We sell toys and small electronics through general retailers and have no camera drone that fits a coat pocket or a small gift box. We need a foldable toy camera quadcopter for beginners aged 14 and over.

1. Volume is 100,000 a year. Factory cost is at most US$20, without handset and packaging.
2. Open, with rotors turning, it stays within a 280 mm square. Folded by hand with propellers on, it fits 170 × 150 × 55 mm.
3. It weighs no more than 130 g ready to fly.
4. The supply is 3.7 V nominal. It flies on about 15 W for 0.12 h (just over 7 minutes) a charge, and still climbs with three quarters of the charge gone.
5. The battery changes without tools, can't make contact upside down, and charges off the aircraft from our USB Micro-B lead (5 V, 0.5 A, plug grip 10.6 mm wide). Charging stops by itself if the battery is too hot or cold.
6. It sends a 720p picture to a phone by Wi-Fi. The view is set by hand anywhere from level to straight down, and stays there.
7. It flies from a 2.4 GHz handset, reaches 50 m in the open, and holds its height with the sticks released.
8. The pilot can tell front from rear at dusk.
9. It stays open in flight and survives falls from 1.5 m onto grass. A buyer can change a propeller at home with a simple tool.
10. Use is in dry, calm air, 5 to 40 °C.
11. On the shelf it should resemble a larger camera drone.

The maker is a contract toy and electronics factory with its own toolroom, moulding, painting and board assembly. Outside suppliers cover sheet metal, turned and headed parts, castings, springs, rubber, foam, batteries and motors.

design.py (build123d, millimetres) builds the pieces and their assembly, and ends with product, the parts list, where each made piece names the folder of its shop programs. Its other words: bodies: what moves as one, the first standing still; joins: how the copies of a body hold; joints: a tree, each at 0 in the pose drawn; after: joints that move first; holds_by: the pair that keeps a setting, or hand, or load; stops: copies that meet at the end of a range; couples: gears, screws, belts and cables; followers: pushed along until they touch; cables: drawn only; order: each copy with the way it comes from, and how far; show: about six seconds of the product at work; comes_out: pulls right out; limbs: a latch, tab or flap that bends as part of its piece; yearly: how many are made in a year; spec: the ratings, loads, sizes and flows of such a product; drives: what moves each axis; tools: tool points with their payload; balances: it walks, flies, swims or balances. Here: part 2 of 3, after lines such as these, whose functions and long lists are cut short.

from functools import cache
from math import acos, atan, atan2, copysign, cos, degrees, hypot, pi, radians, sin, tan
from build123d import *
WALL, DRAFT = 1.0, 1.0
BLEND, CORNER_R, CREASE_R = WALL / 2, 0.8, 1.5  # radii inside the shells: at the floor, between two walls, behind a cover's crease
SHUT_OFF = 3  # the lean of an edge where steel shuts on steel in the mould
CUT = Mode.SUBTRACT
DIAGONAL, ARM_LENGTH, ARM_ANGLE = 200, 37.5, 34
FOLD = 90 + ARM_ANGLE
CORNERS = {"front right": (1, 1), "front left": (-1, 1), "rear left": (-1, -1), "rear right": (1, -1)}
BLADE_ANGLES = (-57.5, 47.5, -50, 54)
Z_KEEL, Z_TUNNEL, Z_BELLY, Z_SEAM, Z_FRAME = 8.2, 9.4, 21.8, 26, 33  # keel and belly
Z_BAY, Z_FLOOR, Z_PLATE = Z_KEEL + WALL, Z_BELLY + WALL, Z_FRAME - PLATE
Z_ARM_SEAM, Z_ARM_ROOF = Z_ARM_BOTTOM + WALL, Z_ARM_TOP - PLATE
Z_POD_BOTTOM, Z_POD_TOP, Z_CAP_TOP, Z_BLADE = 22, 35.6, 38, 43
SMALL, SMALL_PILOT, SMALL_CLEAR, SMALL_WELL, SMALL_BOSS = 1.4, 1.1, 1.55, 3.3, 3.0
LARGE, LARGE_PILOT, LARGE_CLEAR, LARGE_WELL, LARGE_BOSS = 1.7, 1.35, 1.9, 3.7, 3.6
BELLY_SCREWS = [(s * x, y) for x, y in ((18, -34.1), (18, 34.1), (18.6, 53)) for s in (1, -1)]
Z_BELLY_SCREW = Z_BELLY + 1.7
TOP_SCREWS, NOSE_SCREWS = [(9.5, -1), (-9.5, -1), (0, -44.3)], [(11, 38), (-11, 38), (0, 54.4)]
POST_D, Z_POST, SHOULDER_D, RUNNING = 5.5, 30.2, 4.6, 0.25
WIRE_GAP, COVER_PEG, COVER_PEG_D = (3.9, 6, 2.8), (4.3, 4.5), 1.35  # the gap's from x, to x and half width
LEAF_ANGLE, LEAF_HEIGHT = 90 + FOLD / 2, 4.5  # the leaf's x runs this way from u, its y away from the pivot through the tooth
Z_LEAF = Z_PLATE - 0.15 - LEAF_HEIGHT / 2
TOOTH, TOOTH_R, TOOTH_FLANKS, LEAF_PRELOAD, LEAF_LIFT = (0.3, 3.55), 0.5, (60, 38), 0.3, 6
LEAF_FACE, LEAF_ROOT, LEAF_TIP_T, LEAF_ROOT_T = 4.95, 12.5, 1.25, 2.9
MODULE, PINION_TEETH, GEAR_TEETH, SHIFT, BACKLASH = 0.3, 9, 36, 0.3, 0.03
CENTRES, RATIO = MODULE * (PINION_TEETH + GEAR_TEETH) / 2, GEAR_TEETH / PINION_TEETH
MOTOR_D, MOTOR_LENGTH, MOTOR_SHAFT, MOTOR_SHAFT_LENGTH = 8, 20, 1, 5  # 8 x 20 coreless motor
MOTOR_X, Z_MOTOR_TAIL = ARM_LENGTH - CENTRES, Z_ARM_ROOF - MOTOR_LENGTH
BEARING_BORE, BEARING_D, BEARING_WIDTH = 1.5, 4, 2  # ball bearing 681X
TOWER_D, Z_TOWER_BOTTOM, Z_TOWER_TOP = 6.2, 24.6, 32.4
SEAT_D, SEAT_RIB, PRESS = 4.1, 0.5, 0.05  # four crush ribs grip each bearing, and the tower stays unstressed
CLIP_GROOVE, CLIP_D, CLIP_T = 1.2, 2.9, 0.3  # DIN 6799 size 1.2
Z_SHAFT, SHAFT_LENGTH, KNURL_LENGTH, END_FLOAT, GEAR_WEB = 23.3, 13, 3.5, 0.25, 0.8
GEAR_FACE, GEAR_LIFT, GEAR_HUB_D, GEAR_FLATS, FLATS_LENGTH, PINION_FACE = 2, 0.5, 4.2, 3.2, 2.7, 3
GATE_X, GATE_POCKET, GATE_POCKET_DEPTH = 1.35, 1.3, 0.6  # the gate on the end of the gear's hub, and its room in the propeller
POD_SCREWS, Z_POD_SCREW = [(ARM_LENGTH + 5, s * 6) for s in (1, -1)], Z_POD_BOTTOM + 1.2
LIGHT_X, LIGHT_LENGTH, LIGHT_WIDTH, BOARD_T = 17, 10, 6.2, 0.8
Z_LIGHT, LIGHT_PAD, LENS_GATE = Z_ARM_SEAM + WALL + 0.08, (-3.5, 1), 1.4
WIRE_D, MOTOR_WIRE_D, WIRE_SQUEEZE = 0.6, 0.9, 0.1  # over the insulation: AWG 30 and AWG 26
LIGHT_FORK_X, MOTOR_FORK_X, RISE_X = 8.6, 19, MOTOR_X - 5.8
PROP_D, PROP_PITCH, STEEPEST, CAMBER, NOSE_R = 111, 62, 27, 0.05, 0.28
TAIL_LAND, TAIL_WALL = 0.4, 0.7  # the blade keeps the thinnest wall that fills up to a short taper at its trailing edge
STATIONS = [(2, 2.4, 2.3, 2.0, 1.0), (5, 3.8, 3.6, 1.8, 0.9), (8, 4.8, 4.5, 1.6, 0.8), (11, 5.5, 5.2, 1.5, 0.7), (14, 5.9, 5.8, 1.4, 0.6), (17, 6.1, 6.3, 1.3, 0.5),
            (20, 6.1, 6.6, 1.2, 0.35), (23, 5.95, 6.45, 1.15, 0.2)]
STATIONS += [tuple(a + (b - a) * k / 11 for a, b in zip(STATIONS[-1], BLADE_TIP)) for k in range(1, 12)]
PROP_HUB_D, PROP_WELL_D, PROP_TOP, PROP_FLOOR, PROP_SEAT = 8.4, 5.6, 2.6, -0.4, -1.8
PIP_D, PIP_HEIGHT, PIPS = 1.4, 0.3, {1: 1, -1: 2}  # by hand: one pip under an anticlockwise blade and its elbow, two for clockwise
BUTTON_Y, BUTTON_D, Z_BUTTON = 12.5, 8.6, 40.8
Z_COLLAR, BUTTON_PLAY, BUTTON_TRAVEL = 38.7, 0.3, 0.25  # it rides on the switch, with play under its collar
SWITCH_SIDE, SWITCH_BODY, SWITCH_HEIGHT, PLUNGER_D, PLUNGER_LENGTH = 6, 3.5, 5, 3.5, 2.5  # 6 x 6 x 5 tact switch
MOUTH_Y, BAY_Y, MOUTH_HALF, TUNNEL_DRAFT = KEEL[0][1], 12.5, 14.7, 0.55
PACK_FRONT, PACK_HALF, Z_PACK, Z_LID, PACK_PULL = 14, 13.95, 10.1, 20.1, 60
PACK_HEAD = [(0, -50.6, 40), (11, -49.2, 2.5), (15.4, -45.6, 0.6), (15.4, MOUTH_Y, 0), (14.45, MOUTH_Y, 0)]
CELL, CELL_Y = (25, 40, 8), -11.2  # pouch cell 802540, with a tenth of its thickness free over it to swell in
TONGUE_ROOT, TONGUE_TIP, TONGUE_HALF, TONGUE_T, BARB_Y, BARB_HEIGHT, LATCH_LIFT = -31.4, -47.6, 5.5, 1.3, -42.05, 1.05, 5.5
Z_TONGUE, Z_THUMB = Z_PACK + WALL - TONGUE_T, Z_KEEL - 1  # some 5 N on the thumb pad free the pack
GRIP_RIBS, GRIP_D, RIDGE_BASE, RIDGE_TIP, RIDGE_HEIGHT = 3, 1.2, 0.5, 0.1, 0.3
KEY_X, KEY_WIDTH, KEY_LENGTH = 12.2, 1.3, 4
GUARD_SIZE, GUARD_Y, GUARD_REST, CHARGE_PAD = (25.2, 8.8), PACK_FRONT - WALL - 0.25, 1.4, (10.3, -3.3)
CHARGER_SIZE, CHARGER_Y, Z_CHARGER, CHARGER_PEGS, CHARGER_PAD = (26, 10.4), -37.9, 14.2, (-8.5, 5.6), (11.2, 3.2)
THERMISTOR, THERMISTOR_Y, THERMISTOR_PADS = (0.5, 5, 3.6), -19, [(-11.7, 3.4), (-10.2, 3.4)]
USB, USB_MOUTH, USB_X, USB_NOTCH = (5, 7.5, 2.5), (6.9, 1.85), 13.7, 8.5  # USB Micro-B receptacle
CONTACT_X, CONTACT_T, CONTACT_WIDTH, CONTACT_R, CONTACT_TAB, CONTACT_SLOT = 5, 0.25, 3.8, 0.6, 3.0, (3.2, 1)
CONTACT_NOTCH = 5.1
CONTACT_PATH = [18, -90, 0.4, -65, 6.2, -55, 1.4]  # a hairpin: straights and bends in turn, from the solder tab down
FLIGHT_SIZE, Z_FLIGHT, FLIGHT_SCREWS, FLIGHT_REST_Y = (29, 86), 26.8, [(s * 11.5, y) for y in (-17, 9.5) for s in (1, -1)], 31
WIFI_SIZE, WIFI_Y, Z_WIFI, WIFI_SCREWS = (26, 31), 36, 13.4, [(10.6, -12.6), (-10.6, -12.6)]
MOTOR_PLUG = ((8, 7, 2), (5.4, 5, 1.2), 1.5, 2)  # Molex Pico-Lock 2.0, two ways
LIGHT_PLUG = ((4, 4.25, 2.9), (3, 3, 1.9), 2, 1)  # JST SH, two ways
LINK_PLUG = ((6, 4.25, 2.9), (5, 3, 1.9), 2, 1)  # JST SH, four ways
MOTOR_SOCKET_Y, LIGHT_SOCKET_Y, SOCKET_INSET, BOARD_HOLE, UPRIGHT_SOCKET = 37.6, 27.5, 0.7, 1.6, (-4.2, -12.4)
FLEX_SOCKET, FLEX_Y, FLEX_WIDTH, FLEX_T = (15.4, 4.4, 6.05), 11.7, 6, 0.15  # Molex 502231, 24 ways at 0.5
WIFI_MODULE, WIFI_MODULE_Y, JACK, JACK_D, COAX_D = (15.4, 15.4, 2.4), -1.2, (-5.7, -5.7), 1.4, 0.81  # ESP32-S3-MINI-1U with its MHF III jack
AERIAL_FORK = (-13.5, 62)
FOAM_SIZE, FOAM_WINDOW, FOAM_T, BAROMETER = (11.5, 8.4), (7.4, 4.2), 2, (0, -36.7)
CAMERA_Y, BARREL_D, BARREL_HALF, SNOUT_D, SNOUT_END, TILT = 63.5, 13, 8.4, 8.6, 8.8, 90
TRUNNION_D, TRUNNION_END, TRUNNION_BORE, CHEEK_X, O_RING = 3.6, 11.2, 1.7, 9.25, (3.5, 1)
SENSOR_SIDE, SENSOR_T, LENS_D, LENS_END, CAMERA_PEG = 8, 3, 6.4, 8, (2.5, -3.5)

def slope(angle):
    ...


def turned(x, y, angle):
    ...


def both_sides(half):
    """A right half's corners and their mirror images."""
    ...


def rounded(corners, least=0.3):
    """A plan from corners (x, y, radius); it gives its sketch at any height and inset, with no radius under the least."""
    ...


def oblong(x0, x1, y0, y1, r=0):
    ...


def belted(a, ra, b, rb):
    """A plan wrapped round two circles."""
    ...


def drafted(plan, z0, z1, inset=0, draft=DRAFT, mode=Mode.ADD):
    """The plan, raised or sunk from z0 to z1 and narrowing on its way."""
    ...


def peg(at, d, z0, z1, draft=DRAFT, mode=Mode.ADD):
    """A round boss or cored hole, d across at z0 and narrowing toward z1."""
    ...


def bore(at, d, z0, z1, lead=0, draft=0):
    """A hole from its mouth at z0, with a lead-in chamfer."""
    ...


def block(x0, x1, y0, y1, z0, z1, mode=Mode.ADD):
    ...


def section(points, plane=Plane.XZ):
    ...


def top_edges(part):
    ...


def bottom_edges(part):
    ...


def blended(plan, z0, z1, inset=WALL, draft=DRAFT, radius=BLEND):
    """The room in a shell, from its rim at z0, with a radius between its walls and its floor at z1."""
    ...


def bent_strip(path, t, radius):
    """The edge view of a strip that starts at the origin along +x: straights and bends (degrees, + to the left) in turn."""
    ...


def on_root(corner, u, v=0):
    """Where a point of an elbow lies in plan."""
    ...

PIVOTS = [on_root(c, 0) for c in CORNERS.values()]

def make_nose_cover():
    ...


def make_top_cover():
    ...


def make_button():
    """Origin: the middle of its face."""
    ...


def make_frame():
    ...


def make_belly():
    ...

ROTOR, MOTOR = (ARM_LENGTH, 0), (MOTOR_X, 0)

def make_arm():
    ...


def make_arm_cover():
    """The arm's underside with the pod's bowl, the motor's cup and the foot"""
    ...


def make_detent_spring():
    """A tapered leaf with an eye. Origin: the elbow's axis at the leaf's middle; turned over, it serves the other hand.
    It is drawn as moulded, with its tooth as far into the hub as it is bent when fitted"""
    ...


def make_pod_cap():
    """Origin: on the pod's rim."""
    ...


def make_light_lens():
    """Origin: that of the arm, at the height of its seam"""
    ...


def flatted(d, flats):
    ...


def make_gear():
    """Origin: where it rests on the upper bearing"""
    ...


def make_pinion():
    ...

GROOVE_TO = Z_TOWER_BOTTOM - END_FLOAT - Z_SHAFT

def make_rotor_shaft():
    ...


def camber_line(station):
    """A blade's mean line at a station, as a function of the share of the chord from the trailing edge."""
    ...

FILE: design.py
def blade_section(station):
    """An aerofoil: round nose, thickest three tenths of the chord behind it, and running out to a thin land."""
    line, (_, lead, trail, thick, _) = camber_line(station), station
    shape = [(0, TAIL_LAND), (0.08, TAIL_WALL), (0.35, (TAIL_WALL + thick) / 2), (0.7, thick), (0.88, (2 * NOSE_R + 3 * thick) / 4), (1, 2 * NOSE_R)]
    body = 1 - NOSE_R / (lead + trail)
    upper, lower = ([line(f * body) + Vector(0, 0, s * t / 2) for f, t in shape] for s in (1, -1))
    sides = [Edge.make_spline(side, parameters=[f for f, _ in shape]) for side in (upper, lower)]
    return Face(Wire([sides[0], Edge.make_three_point_arc(upper[-1], line(1), lower[-1]), sides[1], Edge.make_line(lower[0], upper[0])]))


def propeller(hand):
    """Origin: on the axis in the plane of the blades. Of hand 1 it turns anticlockwise from above."""
    bottom, hub = PROP_SEAT - FLATS_LENGTH, PROP_HUB_D / 2
    with BuildPart() as blade:
        loft([blade_section(station) for station in STATIONS])
        tip = PROP_D / 2
        extrude(rounded([(0, -22, 0), (tip, -3, 2.6), (tip, 3, 2.6), (0, 22, 0)])(0), 6, both=True, mode=Mode.INTERSECT)
        for station in STATIONS[3:3 + PIPS[hand]]:
            at = camber_line(station)(0.7)
            peg((at.X, at.Y), PIP_D, at.Z, at.Z - station[3] / 2 - PIP_HEIGHT, 10)
    with BuildPart() as prop:
        revolve(section([(0, bottom), (3.2, bottom), (hub, -2.4), (hub, 0.5), (hub - 0.1, PROP_TOP), (0, PROP_TOP)]), Axis.Z)
        fillet(top_edges(prop), 0.3)
        with PolarLocations(0, 2):
            add(blade.part)
        peg((0, 0), PROP_WELL_D, PROP_TOP, PROP_FLOOR, 2, CUT)
        bore((0, 0), LARGE_CLEAR, PROP_FLOOR, PROP_SEAT)
        extrude(Pos(0, 0, bottom) * flatted(GEAR_HUB_D + 0.1, GEAR_FLATS + 0.1), FLATS_LENGTH, mode=CUT)
        for s in (1, -1):  # either way round, the seat clears the scar of the gear's gate
            bore((s * GATE_X, 0), GATE_POCKET, PROP_SEAT, PROP_SEAT + GATE_POCKET_DEPTH)
        if hand < 0:
            mirror(about=Plane.XZ, mode=Mode.REPLACE)
    return prop.part


@cache
def make_propeller_ccw():
    return propeller(1)


@cache
def make_propeller_cw():
    return propeller(-1)


# ---------------------------------------------------------------- camera and battery
def flex_slot(mode=CUT):
    """The sensor's flex leaves the barrel here, at the back."""
    drafted(oblong(-0.5, 0.5, -BARREL_D / 2 - 0.5, -BARREL_D / 2 + 1.5), 0, FLEX_WIDTH / 2 + 0.2, mode=mode)


@cache
def make_camera_half():
    """One of two equal halves: z is the tilt axis, +y the line of sight"""
    with BuildPart() as half:
        peg((0, 0), BARREL_D, 0, BARREL_HALF)
        fillet(top_edges(half), 0.8)
        revolve(section([(0, 3), (SNOUT_D / 2, 3), (SNOUT_D / 2, SNOUT_END - 0.2), (LENS_D / 2, SNOUT_END), (0, SNOUT_END)], Plane.XY), Axis.Y, -180)
        peg((0, 0), TRUNNION_D, BARREL_HALF, TRUNNION_END, 0)
        chamfer(top_edges(half), 0.3)
        peg((0, 0), BARREL_D - 2 * WALL, 0, BARREL_HALF - WALL, mode=CUT)
        with Locations(Location((0, SNOUT_END / 2 + 1, 0), (90, 0, 0))):
            Cylinder(LENS_D / 2 + 0.03, SNOUT_END, mode=CUT)
        bore((0, 0), TRUNNION_BORE, BARREL_HALF - WALL, TRUNNION_END, 0.3)
        flex_slot()
        x, y = CAMERA_PEG
        for s in (1, -1):
            peg((s * x, y), 3.3, BARREL_HALF - WALL, 0, 0.6)
            drafted(oblong(s * 2, s * 3, -1.2, 1.2), BARREL_HALF - WALL, SENSOR_SIDE / 2 + 0.05, -0.05)  # ribs beside the sensor
        peg((x, y), 1.3, 0, -2, 0)
        chamfer(bottom_edges(half), 0.2)
        bore((-x, y), 1.4, 0, BARREL_HALF - WALL, 0.15)
    return half.part


PACK_PLAN = rounded(both_sides([*PACK_HEAD, (PACK_HALF, PACK_FRONT, 1.6)]))
PACK_ROOM = rounded(both_sides([(0, -50.6, 40), (10.8, -49.2, 2.5), (14.45, -46, 1.5), (PACK_HALF, PACK_FRONT, 1.4)]), BLEND + 0.1)


def pack_pads(z0, z1):
    """Two pads that steady the pack in the tunnel's wider mouth."""
    for s in (1, -1):
        drafted(oblong(s * 8, s * 11, MOUTH_Y + 0.3, MOUTH_Y + 4.3, 0.8), z0, z1, draft=30)


def pack_windows(mode=CUT):
    """For the two contacts, and at the side for the charging lead."""
    for x in (CONTACT_X, -CONTACT_X):
        drafted(oblong(x - CONTACT_NOTCH / 2, x + CONTACT_NOTCH / 2, GUARD_Y - 0.5, PACK_FRONT + 1), Z_LID, Z_PACK + 2.2, draft=SHUT_OFF, mode=mode)
    drafted(oblong(USB_X - 1, USB_X + 1.5, CHARGER_Y - USB_NOTCH / 2, CHARGER_Y + USB_NOTCH / 2), Z_LID, Z_CHARGER + BOARD_T - 0.2, draft=SHUT_OFF, mode=mode)


@cache
def make_battery_case():
    floor = Z_PACK + WALL
    with BuildPart() as case:
        drafted(PACK_PLAN, Z_LID, Z_PACK, draft=0.6)
        for radius, keep in ((BLEND, Keep.TOP), (BLEND / 2, Keep.BOTTOM)):  # the smaller one lets the protection board stand on the floor
            add(blended(PACK_ROOM, Z_LID, floor, WALL, 0.6, radius).split(Plane.XZ.offset(BOARD_T + 0.5 - GUARD_Y), keep), mode=CUT)
        pack_pads(Z_PACK, Z_PACK - 0.5)
        with BuildSketch(Plane.XY.offset(Z_PACK)):  # the slit round the latch's tongue
            add(oblong(-TONGUE_HALF - 1, TONGUE_HALF + 1, TONGUE_TIP - 1, TONGUE_ROOT)(0))
            add(oblong(-TONGUE_HALF, TONGUE_HALF, TONGUE_TIP, TONGUE_ROOT)(0), mode=CUT)
        extrude(amount=WALL + BLEND, mode=CUT)
        block(-TONGUE_HALF, TONGUE_HALF, TONGUE_TIP, TONGUE_ROOT + 6, Z_PACK, Z_TONGUE)  # it is thicker than the floor, on past its root
        tip = Z_TONGUE - BARB_HEIGHT
        extrude(section([(BARB_Y, Z_TONGUE), (BARB_Y, tip), (BARB_Y + 0.6, tip), (BARB_Y + 3.2, Z_TONGUE)], Plane.YZ), 3, both=True)
        drafted(oblong(-4.8, 4.8, TONGUE_TIP + 0.1, MOUTH_Y - 0.7, 0.8), Z_TONGUE, Z_THUMB, draft=5)  # the thumb pad stands proud of the keel
        (x0, y0, _), (x1, y1, _) = PACK_HEAD[1:3]
        for s in (1, -1):  # ribs for a pinch on the head's flanks
            for k in range(GRIP_RIBS):
                share = (k + 1.2) / (GRIP_RIBS + 0.8)
                peg((s * (x0 + (x1 - x0) * share - 0.1), y0 + (y1 - y0) * share + 0.1), GRIP_D, Z_LID, Z_PACK, 0.6)
        key = oblong(KEY_X - KEY_WIDTH / 2, KEY_X + KEY_WIDTH / 2, MOUTH_Y - 1.5, MOUTH_Y + KEY_LENGTH)
        drafted(key, Z_PACK, Z_KEEL + 0.1)  # upside down, the pack stops with this on the tail, 7 short of the contacts
        for s in (1, -1):
            rear = CELL_Y - CELL[1] / 2 - 0.2
            drafted(oblong(s * 6.8, s * 10, rear - 1.2, rear), floor, floor + 5)  # behind the cell
            back = CHARGER_Y - CHARGER_SIZE[1] / 2 - 0.1
            drafted(oblong(s * 7.9, s * 9.1, back - 0.5, rear - 0.5), floor, Z_CHARGER)  # under and behind the charging board
            drafted(oblong(s * 7.2, s * 9.8, back - 1.2, back), floor, floor + 5)
            behind = oblong(s * (GUARD_SIZE[0] / 2 - GUARD_REST), s * 13.3, GUARD_Y - BOARD_T - 1.2, GUARD_Y - BOARD_T)
            drafted(behind, floor, Z_LID - 1.2, draft=0.6)  # the contacts press the protection board on these
        pack_windows()
    return case.part


def weld_ridge():
    """The energy director round the lid's underside: the ultrasonic weld starts here, and it melts into the case's rim"""
    with BuildPart() as ridge:
        draft = degrees(atan((RIDGE_BASE - RIDGE_TIP) / 2 / RIDGE_HEIGHT))
        drafted(PACK_ROOM, Z_LID, Z_LID - RIDGE_HEIGHT, (WALL - RIDGE_BASE) / 2, draft)
        drafted(PACK_ROOM, Z_LID - RIDGE_HEIGHT, Z_LID, (WALL + RIDGE_TIP) / 2, draft, CUT)
        pack_windows()
    return ridge.part


@cache
def make_battery_lid():
    with BuildPart() as lid:
        drafted(PACK_PLAN, Z_LID, Z_LID + WALL, draft=3)
        add(weld_ridge())
        pack_pads(Z_LID + WALL, Z_LID + WALL + 0.5)
        for s in (1, -1):  # tongues that locate it for welding
            drafted(oblong(s * 12.1, s * 13.25, -45, -35), Z_LID, Z_LID - 1, draft=3)
            drafted(oblong(s * 11.7, s * 12.87, CELL_Y + CELL[1] / 2 + 0.3, GUARD_Y - BOARD_T - 0.2), Z_LID, Z_LID - 1, draft=3)
        half = USB_NOTCH / 2 - 0.15  # a tab shuts the notch over the charging socket
        drafted(oblong(12.8, 14.3, CHARGER_Y - half, CHARGER_Y + half), Z_LID, Z_CHARGER + BOARD_T + USB[2] + 0.2, draft=3)
        for x in CHARGER_PEGS:
            peg((x, CHARGER_Y), 2, Z_LID, Z_CHARGER + BOARD_T + 0.15)  # clear of the board, so that the weld's sound stays out of it
        peg((0, TONGUE_TIP + 0.9), 2, Z_LID, Z_PACK + WALL + (TONGUE_ROOT - TONGUE_TIP) * slope(LATCH_LIFT))  # stops the latch under a thumb's full force
        for x in (-5, -2.5, 0, 2.5):  # vents over the charger chip
            drafted(belted((x, CHARGER_Y - 3), 0.6, (x, CHARGER_Y + 3), 0.6), Z_LID + WALL, Z_LID, mode=CUT)
        drafted(oblong(-3, 3, -49, -48), Z_LID, Z_LID - 1, draft=3)
    return lid.part


CONTACT_TAB_LENGTH = BOARD_T + 1


@cache
def make_battery_contact():
    """Origin: the end of its solder tab; it runs along +x"""
    with BuildPart() as contact:
        extrude(bent_strip(CONTACT_PATH, CONTACT_T, CONTACT_R), CONTACT_WIDTH / 2, both=True)
        for s in (1, -1):
            block(0, CONTACT_TAB_LENGTH, -1, 1, s * CONTACT_TAB / 2, s * CONTACT_WIDTH, CUT)
    return contact.part


CONTACT_Y = GUARD_Y - bent_strip(CONTACT_PATH, CONTACT_T, CONTACT_R).bounding_box().min.Y
BULKHEAD_Y = CONTACT_Y + CONTACT_T / 2


# ---------------------------------------------------------------- boards, drawn bare
def board(size, radius, holes=(), slots=()):
    with BuildPart() as bare:
        with BuildSketch():
            RectangleRounded(*size, radius)
            for at in holes:
                with Locations(at):
                    Circle(BOARD_HOLE / 2, mode=CUT)
            for at in slots:
                with Locations(at):
                    SlotOverall(*CONTACT_SLOT, mode=CUT)
        extrude(amount=BOARD_T)
    return bare.part


def make_flight_board():
    return board(FLIGHT_SIZE, 1, FLIGHT_SCREWS, [(s * CONTACT_X, CONTACT_Y) for s in (1, -1)])


def make_wifi_board():
    return board(WIFI_SIZE, 2, WIFI_SCREWS)


def make_protection_board():
    return board(GUARD_SIZE, 0.5)


def make_charging_board():
    return board(CHARGER_SIZE, 1)


def make_light_board():
    return board((LIGHT_LENGTH, LIGHT_WIDTH), 0.8)


def make_foam_pad():
    with BuildPart() as pad:
        with BuildSketch():
            RectangleRounded(*FOAM_SIZE, 1)
        extrude(amount=FOAM_T)
    return pad.part


def make_foam_ring():
    """With the pad on it, it keeps draughts off the barometer."""
    with BuildPart() as foam:
        add(make_foam_pad())
        with BuildSketch():
            SlotOverall(*FOAM_WINDOW)
        extrude(amount=FOAM_T, mode=CUT)
    return foam.part


# ---------------------------------------------------------------- bought parts
def make_motor_can():
    """Origin: the middle of its front face"""
    with BuildPart() as can:
        peg((0, 0), MOTOR_D, 0, -MOTOR_LENGTH, 0)
        chamfer(can.edges().filter_by(GeomType.CIRCLE), 0.3)
        peg((0, 0), 2.6, 0, 0.6, 0)
        bore((0, 0), MOTOR_D - 0.8, -0.8, 1.6 - MOTOR_LENGTH)
        peg((0, 0), MOTOR_D - 2.4, -0.8, 3.4 - MOTOR_LENGTH, 0)  # magnet
        bore((0, 0), MOTOR_SHAFT + 0.04, 0.6, 0.8 - MOTOR_LENGTH)
        for y in (0.8, -0.8):  # brush terminals
            block(-1.8, -0.6, y - 0.4, y + 0.4, -MOTOR_LENGTH, -MOTOR_LENGTH - 0.9)
    return can.part


def make_motor_armature():
    with BuildPart() as armature:
        peg((0, 0), MOTOR_D - 1.1, 2.1 - MOTOR_LENGTH, -1.3, 0)  # ironless winding
        bore((0, 0), MOTOR_D - 2.1, -1.3, 3 - MOTOR_LENGTH)
        peg((0, 0), MOTOR_SHAFT, 0.85 - MOTOR_LENGTH, MOTOR_SHAFT_LENGTH, 0)
        chamfer(top_edges(armature), 0.1)
    return armature.part


def ring(inner, outer, height):
    with BuildPart() as part:
        peg((0, 0), outer, 0, height, 0)
        bore((0, 0), inner, 0, height)
    return part.part


def make_circlip():
    with BuildPart() as clip:
        add(ring(CLIP_GROOVE, CLIP_D, CLIP_T))
        extrude(section([(0, -0.5), (0, 0.5), (-0.4, 0.5), (-2, 1.1), (-2, -1.1), (-0.4, -0.5)], Plane.XY), CLIP_T, dir=(0, 0, 1), mode=CUT)
    return clip.part


def make_screw(d, length):
    """A pan-head thread-forming screw with a cross recess."""
    head, high = 1.9 * d, 0.83 * d
    with BuildPart() as screw:
        revolve(section([(0, -length), (0.1 * d, -length), (d / 2, 0.8 * d - length), (d / 2, 0), (head / 2, 0), (head / 2, high), (0, high)]), Axis.Z)
        fillet(top_edges(screw), 0.35 * d)
        for plane in (Plane.XZ, Plane.YZ):
            extrude(section([(-0.5 * d, high), (-0.12 * d, 0.35 * high), (0.12 * d, 0.35 * high), (0.5 * d, high)], plane), 0.11 * d, both=True, mode=CUT)
    return screw.part


def make_o_ring():
    with BuildPart() as o_ring:
        Torus(sum(O_RING) / 2, O_RING[1] / 2)
    return o_ring.part


def make_camera_module():
    with BuildPart() as module:
        Box(SENSOR_SIDE, SENSOR_T, SENSOR_SIDE)
        revolve(section([(0, SENSOR_T / 2), (LENS_D / 2, SENSOR_T / 2), (LENS_D / 2, LENS_END),
                         (2.4, LENS_END), (1.2, LENS_END - 0.7), (0, LENS_END - 0.5)], Plane.XY), Axis.Y)
    return module.part


def make_cell():
    with BuildPart() as cell:
        Box(*CELL, align=(Align.CENTER, Align.CENTER, Align.MIN))
        fillet(cell.edges().filter_by(Axis.Y), 1.5)
    return cell.part


def make_switch_body():
    with BuildPart() as body:
        Box(SWITCH_SIDE, SWITCH_SIDE, SWITCH_BODY, align=(Align.CENTER, Align.CENTER, Align.MIN))
        bore((0, 0), PLUNGER_D + 0.1, SWITCH_BODY, SWITCH_HEIGHT - PLUNGER_LENGTH - BUTTON_TRAVEL)
    return body.part


def make_switch_plunger():
    with BuildPart() as plunger:
        peg((0, 0), PLUNGER_D, SWITCH_HEIGHT - PLUNGER_LENGTH, SWITCH_HEIGHT, 0)
    return plunger.part


def make_plug(series, grip=0):
    """Origin: the middle of its socket's mouth, which faces +y."""
    (width, _, height), (wide, deep, high), proud, _ = series
    with BuildPart() as plug:
        block((grip - wide) / 2, (wide - grip) / 2, -deep, 0, -high / 2, high / 2)
        block(0.5, 1.1, -deep, 0, high / 2, high / 2 + 0.2)  # key
        block(0.3 - width / 2, width / 2 - 0.3, 0, proud, 0.05 - height / 2, height / 2 - 0.05)
    return plug.part


def make_socket(series):
    width, depth, height = series[0]
    with BuildPart() as socket:
        block(-width / 2, width / 2, -depth, 0, -height / 2, height / 2)
        add(make_plug(series, PRESS), mode=CUT)
    return socket.part


def make_flex_socket():
    """Upright, with a latch; the flex widens to its 24 ways at the end."""
    with BuildPart() as socket:
        Box(*FLEX_SOCKET, align=(Align.CENTER, Align.CENTER, Align.MIN))
        block(-6.3, 6.3, -0.2, 0.2, 2.5, FLEX_SOCKET[2], CUT)
    return socket.part


def make_wifi_module():
    """A small board under a shield, with the aerial's jack in a notch at one corner."""
    side, _, height = WIFI_MODULE
    with BuildPart() as module:
        block(-side / 2, side / 2, -side / 2, side / 2, 0, BOARD_T)
        block(0.6 - side / 2, side / 2 - 0.6, 0.6 - side / 2, side / 2 - 0.6, BOARD_T, height)
        block(-side / 2, JACK[0] + 2, -side / 2, JACK[1] + 2, BOARD_T, height, CUT)
        peg(JACK, JACK_D, BOARD_T, BOARD_T + 0.85, 0)
    return module.part


def make_aerial_plug():
    """Origin: on the module's board under the jack; the coaxial lead leaves along -x."""
    with BuildPart() as plug:
        peg((0, 0), 2, 0, 1.5, 0)
        block(-2.8, 0, -0.55, 0.55, 0.4, 1.5)
        bore((0, 0), JACK_D - 0.02, 0, 0.85)
    return plug.part


def make_thermistor():
    with BuildPart() as thermistor:
        Box(*THERMISTOR)
    return thermistor.part


def make_charging_socket():
    """Origin: on the board under its mouth, which faces +x."""
    wide, high = USB_MOUTH
    low = (USB[2] - high) / 2
    with BuildPart() as socket:
        block(-USB[0], 0, -USB[1] / 2, USB[1] / 2, 0, USB[2])
        chamfer(socket.edges().filter_by(Axis.X).group_by(Axis.Z)[-1], 0.8)
        half = [(wide / 2, low), (wide / 2, low + 1.1), (2.7, low + high)]
        extrude(section(half + [(-y, z) for y, z in half[::-1]], Plane.YZ), 3.5, dir=(-1, 0, 0), mode=CUT)
        block(-3.5, -0.8, -2.5, 2.5, low + 0.3, low + 0.9)  # tongue
    return socket.part


# ---------------------------------------------------------------- places
HEADINGS = [degrees(atan2(sy * sin(radians(ARM_ANGLE)), sx * cos(radians(ARM_ANGLE)))) for sx, sy in CORNERS.values()]
ARMS = [Location((*at, 0), (0, 0, heading)) for at, heading in zip(PIVOTS, HEADINGS)]
ROTORS = [arm * Pos(*ROTOR) * Rot(0, 0, blade - heading) for arm, blade, heading in zip(ARMS, BLADE_ANGLES, HEADINGS)]
MOTORS = [arm * Pos(*MOTOR) * Rot(0, 0, 180 / PINION_TEETH - RATIO * (blade - heading)) for arm, blade, heading in zip(ARMS, BLADE_ANGLES, HEADINGS)]
BEARING_HEIGHTS = (Z_TOWER_TOP - BEARING_WIDTH, Z_TOWER_BOTTOM)
UPWARD = Rot(180, 0, 0)
LEAF_AXES = [[Vector(on_root(corner, *turned(1, 0, LEAF_ANGLE + a))) - Vector(at) for a in (0, 90)] for corner, at in zip(CORNERS.values(), PIVOTS)]
LEAVES = [Location(Plane((*at, Z_LEAF), x_dir=x, z_dir=x.cross(y))) for at, (x, y) in zip(PIVOTS, LEAF_AXES)]
CAMERA = Pos(0, CAMERA_Y, Z_SEAM)
FLIGHT, WIFI = Pos(0, 0, Z_FLIGHT + BOARD_T), Pos(0, WIFI_Y, Z_WIFI + BOARD_T)
SOCKET_X, LINK_SOCKET_Y = (side / 2 - SOCKET_INSET for side in FLIGHT_SIZE)
MOTOR_MOUTHS, LIGHT_MOUTHS = ([(sx * SOCKET_X, sy * y, -90 * sx) for sx, sy in CORNERS.values()] for y in (MOTOR_SOCKET_Y, LIGHT_SOCKET_Y))
LINK_MOUTH = (0, LINK_SOCKET_Y, 0)
MOTOR_SOCKETS, LIGHT_SOCKETS, LINK_SOCKETS = ([FLIGHT * Pos(x, y, series[0][2] / 2) * Rot(0, 0, turn) for x, y, turn in mouths]
                                              for series, mouths in ((MOTOR_PLUG, MOTOR_MOUTHS), (LIGHT_PLUG, LIGHT_MOUTHS), (LINK_PLUG, [LINK_MOUTH])))
LINK_SOCKETS.append(WIFI * Pos(*UPRIGHT_SOCKET, LINK_PLUG[0][1]) * Rot(90, 0, 0))
AERIAL_JACK = WIFI * Pos(JACK[0], WIFI_MODULE_Y + JACK[1], BOARD_T)
ON_CELL = Pos(-(CELL[0] + THERMISTOR[0]) / 2, THERMISTOR_Y, Z_PACK + WALL + CELL[2] / 2)
GUARD = Pos(0, GUARD_Y, Z_PACK + WALL + GUARD_SIZE[1] / 2) * Rot(90, 0, 0)

if __name__ == "__main__":
    can, armature, circlip, o_ring = make_motor_can(), make_motor_armature(), make_circlip(), make_o_ring()
    motor_socket, light_socket, link_socket = (make_socket(series) for series in (MOTOR_PLUG, LIGHT_PLUG, LINK_PLUG))
    motor_plug, light_plug, link_plug = (make_plug(series) for series in (MOTOR_PLUG, LIGHT_PLUG, LINK_PLUG))
    outer_ring, inner_ring = ring(3, BEARING_D, BEARING_WIDTH), ring(BEARING_BORE, 2.7, BEARING_WIDTH)
    short_screw, hub_screw, long_screw = make_screw(SMALL, 4), make_screw(LARGE, 5), make_screw(LARGE, 6)
    light, light_place = make_light_board(), Pos(LIGHT_X, 0, Z_LIGHT + BOARD_T) * UPWARD
    assembly = Compound(children=[
        Location() * make_belly(),  # Belly-1
        Location() * make_frame(),  # Frame-1
        Location() * make_nose_cover(),  # Nose cover-1
        Location() * make_top_cover(),  # Top cover-1
        Pos(0, BUTTON_Y, Z_BUTTON) * make_button(),  # Button-1
        *[arm * make_arm() for arm in ARMS],  # Arm
        *[arm * make_arm_cover() for arm in ARMS],  # Arm cover
        *[place * make_detent_spring() for place in LEAVES],  # Detent spring
        *[arm * Pos(*ROTOR, Z_POD_TOP) * make_pod_cap() for arm in ARMS],  # Pod cap
        *[arm * Pos(0, 0, Z_ARM_SEAM) * make_light_lens() for arm in ARMS],  # Light lens
        *[arm * light_place * light for arm in ARMS[:2]],  # Red light board
        *[arm * light_place * light for arm in ARMS[2:]],  # Blue light board
        *[arm * Pos(*MOTOR, Z_ARM_ROOF) * can for arm in ARMS],  # Motor can
        *[motor * Pos(0, 0, Z_ARM_ROOF) * armature for motor in MOTORS],  # Motor armature
        *[motor * Pos(0, 0, Z_TOWER_TOP) * make_pinion() for motor in MOTORS],  # Pinion
        *[rotor * Pos(0, 0, Z_TOWER_TOP) * make_gear() for rotor in ROTORS],  # Gear
        *[rotor * Pos(0, 0, Z_SHAFT) * make_rotor_shaft() for rotor in ROTORS],  # Rotor shaft
        *[arm * Pos(*ROTOR, z) * outer_ring for arm in ARMS for z in BEARING_HEIGHTS],  # Bearing outer ring
        *[arm * Pos(*ROTOR, z) * inner_ring for arm in ARMS for z in BEARING_HEIGHTS],  # Bearing inner ring
        *[arm * Pos(*ROTOR, Z_SHAFT + GROOVE_TO - CLIP_T) * circlip for arm in ARMS],  # Circlip
        *[rotor * Pos(0, 0, Z_BLADE) * make_propeller_ccw() for rotor in ROTORS[0::2]],  # Propeller CCW
        *[rotor * Pos(0, 0, Z_BLADE) * make_propeller_cw() for rotor in ROTORS[1::2]],  # Propeller CW
        *[rotor * Pos(0, 0, Z_BLADE + PROP_FLOOR) * hub_screw for rotor in ROTORS],  # Hub screw

        *[arm * Pos(0, 0, Z_POST + WALL) * long_screw for arm in ARMS],  # Pivot screw
        *[arm * Pos(*at, Z_POD_SCREW) * UPWARD * short_screw for arm in ARMS for at in POD_SCREWS],  # Pod screw
        *[Pos(*at, Z_BELLY_SCREW) * UPWARD * long_screw for at in BELLY_SCREWS],  # Belly screw
        *[Pos(*at, Z_PLATE) * UPWARD * short_screw for at in TOP_SCREWS + NOSE_SCREWS],  # Cover screw
        *[on * Pos(*at) * short_screw for on, places in ((FLIGHT, FLIGHT_SCREWS), (WIFI, WIFI_SCREWS)) for at in places],  # Board screw
        Pos(0, 0, Z_FLIGHT) * make_flight_board(),  # Flight board-1
        Pos(0, WIFI_Y, Z_WIFI) * make_wifi_board(),  # WiFi board-1
        FLIGHT * Pos(*BAROMETER) * Rot(0, 0, 90) * make_foam_ring(),  # Foam ring-1
        FLIGHT * Pos(*BAROMETER, FOAM_T) * Rot(0, 0, 90) * make_foam_pad(),  # Foam pad-1
        FLIGHT * Pos(0, BUTTON_Y) * make_switch_body(),  # Switch body-1
        FLIGHT * Pos(0, BUTTON_Y) * make_switch_plunger(),  # Switch plunger-1
        *[place * motor_socket for place in MOTOR_SOCKETS],  # Motor socket
        *[place * motor_plug for place in MOTOR_SOCKETS],  # Motor plug
        *[place * light_socket for place in LIGHT_SOCKETS],  # Light socket
        *[place * light_plug for place in LIGHT_SOCKETS],  # Light plug
        LINK_SOCKETS[0] * link_socket,  # Link socket-1
        LINK_SOCKETS[1] * link_socket,  # Upright socket-1
        *[place * link_plug for place in LINK_SOCKETS],  # Link plug
        WIFI * Pos(0, FLEX_Y) * make_flex_socket(),  # Flex socket-1
        WIFI * Pos(0, WIFI_MODULE_Y) * make_wifi_module(),  # WiFi module-1
        AERIAL_JACK * make_aerial_plug(),  # Aerial plug-1
        *[Pos(s * CONTACT_X, CONTACT_Y, Z_FLIGHT + CONTACT_TAB_LENGTH) * Rot(0, 90, 0) * make_battery_contact() for s in (1, -1)],  # Battery contact
        *[CAMERA * Rot(0, s * 90, 0) * make_camera_half() for s in (1, -1)],  # Camera half
        CAMERA * make_camera_module(),  # Camera module-1
        *[CAMERA * Pos(s * (BARREL_HALF + CHEEK_X) / 2) * Rot(0, 90, 0) * o_ring for s in (1, -1)],  # Friction ring
        Location() * make_battery_case(),  # Battery case-1
        Location() * make_battery_lid(),  # Battery lid-1
        Pos(0, CELL_Y, Z_PACK + WALL) * make_cell(),  # Cell-1
        ON_CELL * make_thermistor(),  # Cell thermistor-1
        GUARD * make_protection_board(),  # Protection board-1
        Pos(0, CHARGER_Y, Z_CHARGER) * make_charging_board(),  # Charging board-1
        Pos(USB_X, CHARGER_Y, Z_CHARGER + BOARD_T) * make_charging_socket(),  # Charging socket-1
    ])


# ---------------------------------------------------------------- wiring
TOP, DOWN, AHEAD, ASTERN = [0, 0, 1], [0, 0, -1], [0, 1, 0], [0, -1, 0]
INWARD = (-1, 0, 0)
SLACK_START, SLACK_R, SLACK_FALL = (-5.5, -4.5), 3.35, 65  # the motor wires' arch in the root: u and v of its foot, radius, slope of its far side


def facing(place, way):
    return [round(v, 6) for v in (place * Pos(*way)).position - place.position]


def at_plug(place, series, across, way=-1):
    """A wire's end in the back of a plug, so many pitches off its middle."""
    return ["frame", list((place * Pos(across * series[3], series[2])).position), facing(place, (0, way, 0))]


def arm_wire(name, d, colour, in_arm, in_root, plug_end):
    """Along the arm, down beside the hub and round the post on the root's closed side: folding draws this loop in, and no wire is pushed."""
    corner = CORNERS[name]

    def point(body, place, way):
        (x0, y0), (x1, y1) = on_root(corner, 0), on_root(corner, *way[:2])
        return [body, [*on_root(corner, *place[:2]), place[2]], [x1 - x0, y1 - y0, way[2]]]
    return {"d": d, "finish": f"{colour} plastic", "through": [*(point(f"{name} arm", *p) for p in in_arm), *(point("frame", *p) for p in in_root), plug_end]}


def round_post(r, z):
    """On the belly's floor, 55 degrees on from the drop and then, at 100, just in the root."""
    return [((*turned(r, 0, -55), z), (*turned(0, -1, -55), 0)), ((*turned(r, 0, -100), z), (*turned(0, -1, -100), 0))]


def slack_arch(z, over):
    """A motor wire's slack stands in the root, beside the detent's leaf, and folding draws it down. over: how far the wire lies above its pair's middle."""
    (u, v), fall = SLACK_START, radians(SLACK_FALL)
    top, run, sink = u - 2 * SLACK_R, sin(fall), cos(fall)
    return [((u, v, z + over), INWARD), ((u - SLACK_R + over, v, z + SLACK_R), TOP), ((top, v, z + 2 * SLACK_R + over), INWARD),
            ((top - (SLACK_R + over) * run, v, z + SLACK_R + (SLACK_R + over) * sink), (-sink, 0, -run)),
            ((top - 2 * SLACK_R * run, v, z + 2 * SLACK_R * sink + over), INWARD)]


def motor_wire(n, name, side, colour):
    """Side 1 is the switched lead, on pin 1. Neighbouring arms are mirrored, so it meets the motor's other terminal there, and that motor turns the other way."""
    d, bend, over = MOTOR_WIRE_D, 3.1 * MOTOR_WIRE_D, -side * 0.48
    v, low, high, drop, z = side * d / 2, Z_MOTOR_TAIL - 0.7, Z_ARM_ROOF - 0.5, WIRE_GAP[0] + 0.6, Z_FLOOR + 1
    in_arm = [((MOTOR_X - 1.8, side * 0.8, low), INWARD), ((RISE_X + bend, side * 0.7, low), INWARD), ((RISE_X, v, low + bend), TOP), ((RISE_X, v, high - bend), TOP),
              ((RISE_X - bend, v, high), INWARD), ((drop + bend, v, high), INWARD), ((drop, v, high - bend), DOWN)]
    in_root = [*round_post(drop, z + over), *slack_arch(z, over)]
    return arm_wire(name, d, colour, in_arm, in_root, at_plug(MOTOR_SOCKETS[n], MOTOR_PLUG, side / 2))


def light_wire(n, name, side, colour):
    d, bend, hand = WIRE_D, 3.3 * WIRE_D, CORNERS[name][0] * CORNERS[name][1]
    v, high, drop, z = side * d / 2, Z_LIGHT + BOARD_T + 0.32, WIRE_GAP[1] - 0.55, Z_FLOOR + 0.7 - side * 0.33
    in_arm = [((LIGHT_X + LIGHT_PAD[0], side * LIGHT_PAD[1], high), INWARD), ((LIGHT_FORK_X, side * 0.26, high - 0.8), (-1, 0, -0.15)), ((drop, v, high - 1.2 - bend), DOWN)]
    in_root = [*round_post(drop, z), ((-9, -5.3, z), INWARD), ((-18, -4.8, z), (-1, 0.25, 0)), ((-23.9, 1.4, Z_SEAM - v), (-0.3, 1, 0.35)),
               ((-27.6, 5.9 + v, Z_FLIGHT + 1.6 - v), (-1, 0.35, 0.3))]
    return arm_wire(name, d, colour, in_arm, in_root, at_plug(LIGHT_SOCKETS[n], LIGHT_PLUG, hand * side / 2))


def link_wire(k, colour):
    """From the flight board's front edge back under it, and down into the Wi-Fi board."""
    start, end, bend = at_plug(LINK_SOCKETS[0], LINK_PLUG, k - 1.5, 1), at_plug(LINK_SOCKETS[1], LINK_PLUG, k - 1.5), 2.2
    (x0, y0, z0), (x1, y1, _) = start[1], end[1]
    return {"d": WIRE_D, "finish": f"{colour} plastic", "through": [
        start, ["frame", [x0, y0 + bend, z0 - bend], DOWN], ["frame", [x0, y0, z0 - 2 * bend], ASTERN], ["frame", [x1, y1 + 3.5, z0 - 2 * bend], ASTERN], end]}


RADIO_AERIAL, CELL_TAB_X = (-12.6, -3.6), 9.8
# A quarter-wave wire for 2.4 GHz, about 30 long, soldered into the flight board
radio_aerial = {"d": WIRE_D, "finish": "grey plastic", "through": [
    ["frame", [*RADIO_AERIAL, Z_FLIGHT + BOARD_T], TOP], ["frame", [RADIO_AERIAL[0], RADIO_AERIAL[1] + 2.6, Z_FLIGHT + BOARD_T + 2.6], AHEAD],
    ["frame", [-7.5, 25, Z_FLIGHT + BOARD_T + 2.6], [0.2, 1, 0]]]}
# The Wi-Fi aerial is the coaxial lead of its plug; the last 31 are without braid and run out into the nose, away from the boards.
wifi_aerial = {"d": COAX_D, "finish": "grey plastic", "through": [
    ["frame", list((AERIAL_JACK * Pos(-2.8, 0, 0.95)).position), list(INWARD)], ["frame", [-12, 33, Z_WIFI + 4.5], [0, 1, 0.4]], ["frame", [-11, 52, Z_FLOOR + 1.2], [-0.1, 1, 0.1]],
    *(["frame", [AERIAL_FORK[0], AERIAL_FORK[1] + y, Z_FLOOR + 1], AHEAD] for y in (0, 5))]}
# The sensor's flex, 6 wide and 35 long: out at the barrel's back, through a hanging loop that the tilt takes up, and down into its socket
FLEX_R, FLEX_SAG = 1.8, 4.2
FLEX_LOOP = [(4, -FLEX_R, DOWN), (4, -FLEX_SAG, DOWN), (3, -FLEX_SAG - FLEX_R, ASTERN), (2, -FLEX_SAG, TOP), (2, 0, TOP), (1, FLEX_R, ASTERN), (0, 0, DOWN)]
camera_flex = {"d": FLEX_T, "finish": "#b8731f plastic", "through": [
    ["camera", [0, CAMERA_Y - SENSOR_T / 2, Z_SEAM], ASTERN], ["camera", [0, CAMERA_Y - BARREL_D / 2 - 0.3, Z_SEAM], ASTERN],
    *(["frame", [0, WIFI_Y + FLEX_Y + k * FLEX_R, Z_SEAM + up], way] for k, up, way in FLEX_LOOP),
    ["frame", [0, WIFI_Y + FLEX_Y, Z_WIFI + BOARD_T + 2.6], DOWN]]}
thermistor_leads = [{"d": 0.4, "finish": "black plastic", "through": [
    ["battery", list((ON_CELL * Pos(0, -THERMISTOR[1] / 2, up)).position), ASTERN], ["battery", [ON_CELL.position.X, CELL_Y - CELL[1] / 2, ON_CELL.position.Z + up], ASTERN],
    ["battery", [x, CHARGER_Y + y, Z_CHARGER + BOARD_T + 0.22], ASTERN]]} for up, (x, y) in zip((0.3, 1.3), THERMISTOR_PADS)]
cell_leads = [{"d": 1.3, "finish": f"{colour} plastic",
               "through": [["battery", [s * CELL_TAB_X, y, Z_PACK + WALL + GUARD_SIZE[1] / 2], AHEAD] for y in (CELL_Y + CELL[1] / 2, GUARD_Y - BOARD_T)]}
              for s, colour in ((1, "red"), (-1, "black"))]
charge_leads = [{"d": 0.5, "finish": f"{colour} plastic", "through": [["battery", place, AHEAD] for place in (
    [s * CHARGER_PAD[0], CHARGER_Y + CHARGER_PAD[1] - 1, Z_CHARGER - 0.27],
    *([s * (CELL[0] / 2 - 0.15), CELL_Y + k * (CELL[1] / 2 - 0.3), Z_PACK + WALL + 0.3] for k in (-1, 1)),
    [s * CHARGE_PAD[0], GUARD_Y - BOARD_T, Z_PACK + WALL + GUARD_SIZE[1] / 2 + CHARGE_PAD[1]])]} for s, colour in ((1, "red"), (-1, "black"))]


# ---------------------------------------------------------------- product
def copies(name, first, last=None):
    return [f"{name}-{n}" for n in range(first, (last or first) + 1)]


def pair(name, n):
    return copies(name, 2 * n - 1, 2 * n)


def put(names, way=None, travel=30):
    step = {"put": [names] if isinstance(names, str) else names}
    return {**step, "from": list(way), "travel": travel} if way else step


def made(folder, material="ABS", finish="#1c1c1f plastic", **more):
    return {"folder": folder, "material": material, "finish": finish, **more}


def bought(name, material, finish, grams, **more):
    return {"bought": name, "material": material, "finish": finish, "grams": grams, **more}


MOTOR_NAME = "coreless DC motor 8 x 20, 3.7 V, 50000 rpm, 1.6 A, knurled shaft; two CW (red and blue leads), two CCW (white and black)"
BEARING_NAME = "ball bearing 681XZZ 1.5 x 4 x 2"
SWITCH_NAME = "tact switch 6 x 6 x 5, 1.6 N, 50 mA"
bodies, joins, joints, stops, couples, drives = {"frame": ["Belly-1"]}, [], [], [], [], []
followers, arm_groups, wires = [], [], []
PROPELLERS = ["Propeller CCW-1", "Propeller CW-1", "Propeller CCW-2", "Propeller CW-2"]
LIGHTS = copies("Red light board", 1, 2) + copies("Blue light board", 1, 2)
for n, (name, (sx, sy)) in enumerate(CORNERS.items(), 1):
    arm, leaf, hand, light_board = ARMS[n - 1], LEAVES[n - 1], sx * sy, LIGHTS[n - 1]
    outer, inner = pair("Bearing outer ring", n), pair("Bearing inner ring", n)
    bodies[f"{name} arm"] = [f"{piece}-{n}" for piece in ("Arm", "Arm cover", "Pod cap", "Light lens", "Motor can")]
    bodies[f"{name} arm"] += [light_board, *outer, *pair("Pod screw", n)]
    bodies[f"{name} rotor"] = [f"{piece}-{n}" for piece in ("Gear", "Rotor shaft", "Circlip", "Hub screw")] + [PROPELLERS[n - 1], *inner]
    bodies[f"{name} motor"] = [f"Motor armature-{n}", f"Pinion-{n}"]
    bodies[f"{name} detent"] = [f"Detent spring-{n}"]
    joins += [[f"Motor can-{n}", f"Arm-{n}", "press"], [f"Pinion-{n}", f"Motor armature-{n}", "press"], [f"Gear-{n}", f"Rotor shaft-{n}", "press"],
              [f"Circlip-{n}", f"Rotor shaft-{n}", "snap"], [f"Pod cap-{n}", f"Arm-{n}", "snap"],
              [f"Detent spring-{n}", "Belly-1", "press"], *([r, f"Arm-{n}", "press"] for r in outer)]  # the inner rings are a slip fit, shut in by gear and circlip
    joints += [{"name": f"{name} fold", "type": "hinge", "on": "frame", "moves": f"{name} arm", "at": [*PIVOTS[n - 1], Z_ARM_SEAM], "axis": [0, 0, -hand],
                "range": [0, FOLD], "holds_by": [f"Detent spring-{n}", f"Arm-{n}"]},
               {"name": f"{name} rotor", "type": "hinge", "on": f"{name} arm", "moves": f"{name} rotor",
                "at": list((arm * Pos(*ROTOR, Z_TOWER_TOP)).position), "axis": [0, 0, hand]},
               {"name": f"{name} motor", "type": "hinge", "on": f"{name} arm", "moves": f"{name} motor",
                "at": list((arm * Pos(*MOTOR, Z_ARM_ROOF)).position), "axis": [0, 0, hand]},
               {"name": f"{name} detent", "type": "hinge", "on": "frame", "moves": f"{name} detent", "flexes": f"Detent spring-{n}", "range": [0, LEAF_LIFT],
                "at": list((leaf * Pos(LEAF_ROOT, LEAF_FACE + LEAF_ROOT_T / 2)).position), "axis": facing(leaf, DOWN)}]
    stops += [{"joint": f"{name} fold", "at": end, "between": [f"Arm-{n}", "Frame-1"]} for end in (0, FOLD)]
    couples.append({"follows": f"{name} motor", "drive": f"{name} rotor", "ratio": -RATIO, "between": [f"Pinion-{n}", f"Gear-{n}"]})
    # 1.0 mN m at 1.6 A and 2.6 at the board's limit of 4 A, through 4:1 at 90 %; 12500 rpm unloaded.
    # Hover takes 7200 rpm and 1.15 A; full throttle lifts 1.5 times the weight on a full cell and 1.25 times at 3.7 V, three quarters empty.
    drives.append({"joint": f"{name} rotor", "by": [f"Motor can-{n}", f"Motor armature-{n}"], "rated": 0.0036, "peak": 0.009, "speed": 75000})
    followers.append({"joint": f"{name} detent", "between": [f"Detent spring-{n}", f"Arm-{n}"], "toward": -1})
    wires += [motor_wire(n - 1, name, side, colour) for side, colour in zip((1, -1), ("blue", "red") if hand > 0 else ("black", "white"))]
    wires += [light_wire(n - 1, name, side, colour) for side, colour in ((hand, "yellow"), (-hand, "green"))]
    arm_groups += [
        {"group": f"{name} motor unit", "steps": [put([f"Motor can-{n}", f"Motor armature-{n}"]), put(f"Pinion-{n}", TOP, 8)]},
        {"group": f"{name} spindle", "steps": [put(f"Gear-{n}"), put(f"Rotor shaft-{n}", DOWN, 8)]},
        {"group": f"{name} underside", "steps": [put(f"Arm cover-{n}"), put(f"Light lens-{n}", TOP, 8), put(light_board, TOP, 8)]},
        {"group": f"{name} arm unit", "steps": [
            put(f"Arm-{n}"), put([outer[0], inner[0]], TOP, 10), put([outer[1], inner[1]], DOWN, 10), put(f"@{name} motor unit", DOWN, 20),
            put(f"@{name} spindle", TOP, 16), put(f"Circlip-{n}", facing(arm, (1, 0, 0)), 16),
            put(f"@{name} underside", DOWN, 24), put(pair("Pod screw", n), DOWN, 26), put(f"Pod cap-{n}", TOP, 16)]}]
bodies["camera"] = [*copies("Camera half", 1, 2), "Camera module-1", *copies("Friction ring", 1, 2)]
bodies["battery"] = ["Battery case-1", "Battery lid-1", "Cell-1", "Cell thermistor-1", "Protection board-1", "Charging board-1", "Charging socket-1"]
bodies["button"] = ["Button-1", "Switch plunger-1"]  # the button only rests on the plunger, and rises through its play without it
FLIGHT_SOCKETS, WIFI_PARTS = [*copies("Motor socket", 1, 4), *copies("Light socket", 1, 4), "Link socket-1"], ["Upright socket-1", "Flex socket-1", "WiFi module-1"]
PLUGS = {**{socket.replace("socket", "plug"): socket for socket in FLIGHT_SOCKETS}, "Link plug-2": "Upright socket-1", "Aerial plug-1": "WiFi module-1"}
PARKED, SHOW_TURNS = 52, 5
LANDED = {f"{name} rotor": 360 * SHOW_TURNS + sx * sy * (sx * PARKED - blade) % 180 for (name, (sx, sy)), blade in zip(CORNERS.items(), BLADE_ANGLES)}


def folded(angle):
    return {**{f"{name} fold": angle for name in CORNERS}, **{rotor: turned + angle for rotor, turned in LANDED.items()}}


product = {
    "name": "Foldable toy camera quadcopter",
    "yearly": 100000,
    "balances": True,
    "pieces": {
        "Belly": made("belly"), "Frame": made("frame"), "Nose cover": made("nose_cover"), "Top cover": made("top_cover"), "Button": made("button"),
        "Arm": made("arm"), "Arm cover": made("arm_cover"), "Detent spring": made("detent_spring", "acetal (POM)", "white plastic"),
        "Pod cap": made("pod_cap", finish="#c9ccd1 paint"), "Light lens": made("light_lens", "PC", "clear"),
        "Pinion": made("pinion", "PA6", "white plastic"), "Gear": made("gear", "acetal (POM)", "black plastic"),
        "Rotor shaft": made("rotor_shaft", "stainless steel 304", "stainless steel"),
        "Propeller CCW": made("propeller_ccw", "PP"), "Propeller CW": made("propeller_cw", "PP"),
        "Camera half": made("camera_half"), "Battery case": made("battery_case"), "Battery lid": made("battery_lid"),
        "Battery contact": made("battery_contact", "phosphor bronze", "gold", flexible=True),
        "Foam ring": made("foam_ring", "foam", "dark grey foam"), "Foam pad": made("foam_pad", "foam", "dark grey foam"),
        "Flight board": made("flight_board", "FR4", "green plastic"), "WiFi board": made("wifi_board", "FR4", "green plastic"),
        "Protection board": made("protection_board", "FR4", "green plastic"), "Charging board": made("charging_board", "FR4", "green plastic"),
        "Red light board": made("red_light_board", "FR4", "green plastic"), "Blue light board": made("blue_light_board", "FR4", "green plastic"),
        "Motor can": bought(MOTOR_NAME, "steel", "nickel", 4.0), "Motor armature": bought(MOTOR_NAME, "copper", "steel", 0.9),
        "Bearing outer ring": bought(BEARING_NAME, "steel", "steel", 0.08), "Bearing inner ring": bought(BEARING_NAME, "steel", "steel", 0.05),
        "Circlip": bought("E-clip DIN 6799 size 1.2", "spring steel", "blackened steel", 0.01, flexible=True),
        "Hub screw": {"bought": "TAPPING 1.7x5", "finish": "blackened steel"}, "Pivot screw": {"bought": "TAPPING 1.7x6", "finish": "blackened steel"},
        "Belly screw": {"bought": "TAPPING 1.7x6", "finish": "blackened steel"},
        "Cover screw": {"bought": "TAPPING 1.4x4"}, "Pod screw": {"bought": "TAPPING 1.4x4"}, "Board screw": {"bought": "TAPPING 1.4x4"},
        "Switch body": bought(SWITCH_NAME, "PA6", "black plastic", 0.22), "Switch plunger": bought(SWITCH_NAME, "PA6", "black plastic", 0.03),
        "Motor socket": bought("Pico-Lock 205338 socket, 2 ways, 2.0 pitch, 6.5 A", "PA6", "black plastic", 0.16),
        "Motor plug": bought("Pico-Lock 205341 plug, 2 ways, 2.0 pitch, 4 A on AWG 26", "PA6", "black plastic", 0.08),
        "Light socket": bought("JST SM02B-SRSS socket, 2 ways, 1.0 pitch, 1 A", "PA6", "ivory plastic", 0.05),
        "Light plug": bought("JST SHR-02V plug, 2 ways, 1.0 pitch, 1 A", "PA6", "white plastic", 0.03),
        "Link socket": bought("JST SM04B-SRSS socket, 4 ways, 1.0 pitch, 1 A", "PA6", "ivory plastic", 0.08),
        "Upright socket": bought("JST BM04B-SRSS socket, 4 ways, 1.0 pitch, 1 A", "PA6", "ivory plastic", 0.08),
        "Link plug": bought("JST SHR-04V plug, 4 ways, 1.0 pitch, 1 A", "PA6", "white plastic", 0.05),
        "Flex socket": bought("FPC socket 502231, 24 ways, 0.5 pitch, upright", "PA6", "ivory plastic", 0.45),
        "WiFi module": bought("ESP32-S3-MINI-1U-N4R2 Wi-Fi module, 3.3 V 0.8 W", "FR4", "nickel", 1.1),
        "Aerial plug": bought("2.4 GHz pigtail aerial with MHF III plug, 0.81 coaxial lead", "brass C260", "gold", 0.05),
        "Cell thermistor": bought("film NTC thermistor 10k, 5 x 3.6 x 0.5", "PET", "#b8731f plastic", 0.02),
        "Charging socket": bought("USB Micro-B receptacle 47346, 5 V 1.8 A", "stainless steel", "stainless steel", 0.2),
        "Camera module": bought("720p JPEG camera module 8 x 8, OV3660, parallel port on a 24-way flex, 2.8 V 0.3 W", "PC", "black plastic", 0.7),
        "Friction ring": {"bought": "ORING 3.5x1"},
        "Cell": bought("lithium polymer pouch cell 802540, 3.7 V 700 mAh 25C", "aluminium", "aluminium", 16.5),
    },
    "bodies": bodies,
    "joins": [
        *joins, ["Camera half-1", "Camera half-2", "glue"], ["Camera module-1", "Camera half-1", "glue"],
        ["Battery lid-1", "Battery case-1", "weld"],  # ultrasonic
        ["Cell-1", "Battery case-1", "glue"], ["Cell thermistor-1", "Cell-1", "glue"],  # double-sided tape
        ["Charging socket-1", "Charging board-1", "solder"],
        ["Foam ring-1", "Flight board-1", "glue"], ["Foam pad-1", "Foam ring-1", "glue"], ["Switch body-1", "Flight board-1", "solder"],
        *([contact, "Flight board-1", "solder"] for contact in copies("Battery contact", 1, 2)),
        *([socket, "Flight board-1", "solder"] for socket in FLIGHT_SOCKETS), *([part, "WiFi board-1", "solder"] for part in WIFI_PARTS),
        *([plug, socket, "press"] for plug, socket in PLUGS.items())],  # the plugs' locks
    "joints": [
        *joints,
        {"name": "camera tilt", "type": "hinge", "on": "frame", "moves": "camera", "at": [0, CAMERA_Y, Z_SEAM], "axis": [-1, 0, 0], "range": [0, TILT],
         "holds_by": ["Friction ring-1", "Belly-1"]},
        {"name": "battery", "type": "slide", "on": "frame", "moves": "battery", "at": [0, CELL_Y, (Z_PACK + Z_LID) / 2], "axis": ASTERN, "range": [0, PACK_PULL],
         "comes_out": True, "after": {"latch": LATCH_LIFT}, "holds_by": ["Battery case-1", "Belly-1"]},
        {"name": "button", "type": "slide", "on": "frame", "moves": "button", "at": [0, BUTTON_Y, Z_BUTTON], "axis": DOWN, "range": [-BUTTON_PLAY, BUTTON_TRAVEL],
         "holds_by": ["Switch plunger-1", "Switch body-1"]}],
    "limbs": [{"name": "latch", "of": "Battery case-1", "at": [0, TONGUE_ROOT, Z_TONGUE + TONGUE_T / 2], "axis": [-1, 0, 0], "range": [0, LATCH_LIFT],
               "box": [[-TONGUE_HALF - 0.5, TONGUE_TIP - 0.5, Z_THUMB - 0.1], [TONGUE_HALF + 0.5, TONGUE_ROOT, Z_PACK + WALL + 0.1]]}],
    "stops": [
        *stops,
        {"joint": "camera tilt", "at": 0, "between": ["Camera half-1", "Frame-1"]}, {"joint": "camera tilt", "at": TILT, "between": ["Camera half-1", "Belly-1"]},
        {"joint": "battery", "at": 0, "between": ["Battery case-1", "Belly-1"]},
        {"joint": "button", "at": -BUTTON_PLAY, "between": ["Button-1", "Top cover-1"]},
        {"joint": "button", "at": BUTTON_TRAVEL, "between": ["Switch plunger-1", "Switch body-1"]}],
    "couples": couples,
    "followers": followers,
    "drives": drives,
    "tools": [{"on": "Camera module-1", "at": [0, CAMERA_Y + LENS_END, Z_SEAM], "payload_kg": 0}],
    # Rails: cell 3.7 V, 4.2 A in hover and 7 A at full throttle, by two leads to the protection board, then by its pads and the two contacts to the flight board.
    #   The controller holds the sum to 10 A, for which boards and contacts are sized; the pack opens at 14 A.
    #   5 V, 0.5 A from the pack's USB socket to its switching charger, and by two leads to the protection board; the pack is charged out of the drone.
    #   VBAT 3.7 V, straight from the contacts: motors, lights and the Wi-Fi board.
    #   3.0 V, 40 mA from the flight board's regulator: controller, radio, inertial sensor, barometer and shunt amplifiers, all on that board.
    #   The controller switches the amplifiers' 1 mA by Q6, so that they are off when the drone is.
    #   3.3 V, 0.4 A from the Wi-Fi board's converter, which loses only 0.07 V on a low cell: Wi-Fi module (3.0 V at least), and 2.8 and 1.5 V for the camera.
    #   The controller reads VBAT (3.2 V at full throttle on a cell at 3.7 V), eases the throttle to keep it over 3.1 V, and lands when hover needs more.
    # Motors 1 to 4: transistors Q1 to Q4 (20 A, for a 3 V gate), each with its diode and shunt, by sockets J1 to J4 and the arm's AWG 26 pair.
    #   The four sockets are wired alike: the blue or black lead on pin 1 is switched, the red or white one on pin 2 is VBAT.
    #   The white and black leads lie crossed on their motor's terminals: it turns anticlockwise, and its propeller clockwise.
    #   The controller reads each shunt through an amplifier (U6 to U9), limits the motor to 4 A, and stops all four when one stays over 3 A for 0.2 s.
    # Lights: transistor Q5, by sockets J8 to J11 and the arm's light pair, 10 mA each.
    # Wi-Fi board: socket J5 and four link wires (supply, enable, serial line, return). Camera: its own flex. Cell thermistor: two leads to the charger.
    # The power button is an input of the controller, which stops all four motors; there is no brake, encoder or fan.
    "cables": [*wires, *(link_wire(k, colour) for k, colour in enumerate(("red", "yellow", "white", "black"))), camera_flex, *cell_leads, *charge_leads,
               *thermistor_leads, radio_aerial, wifi_aerial],
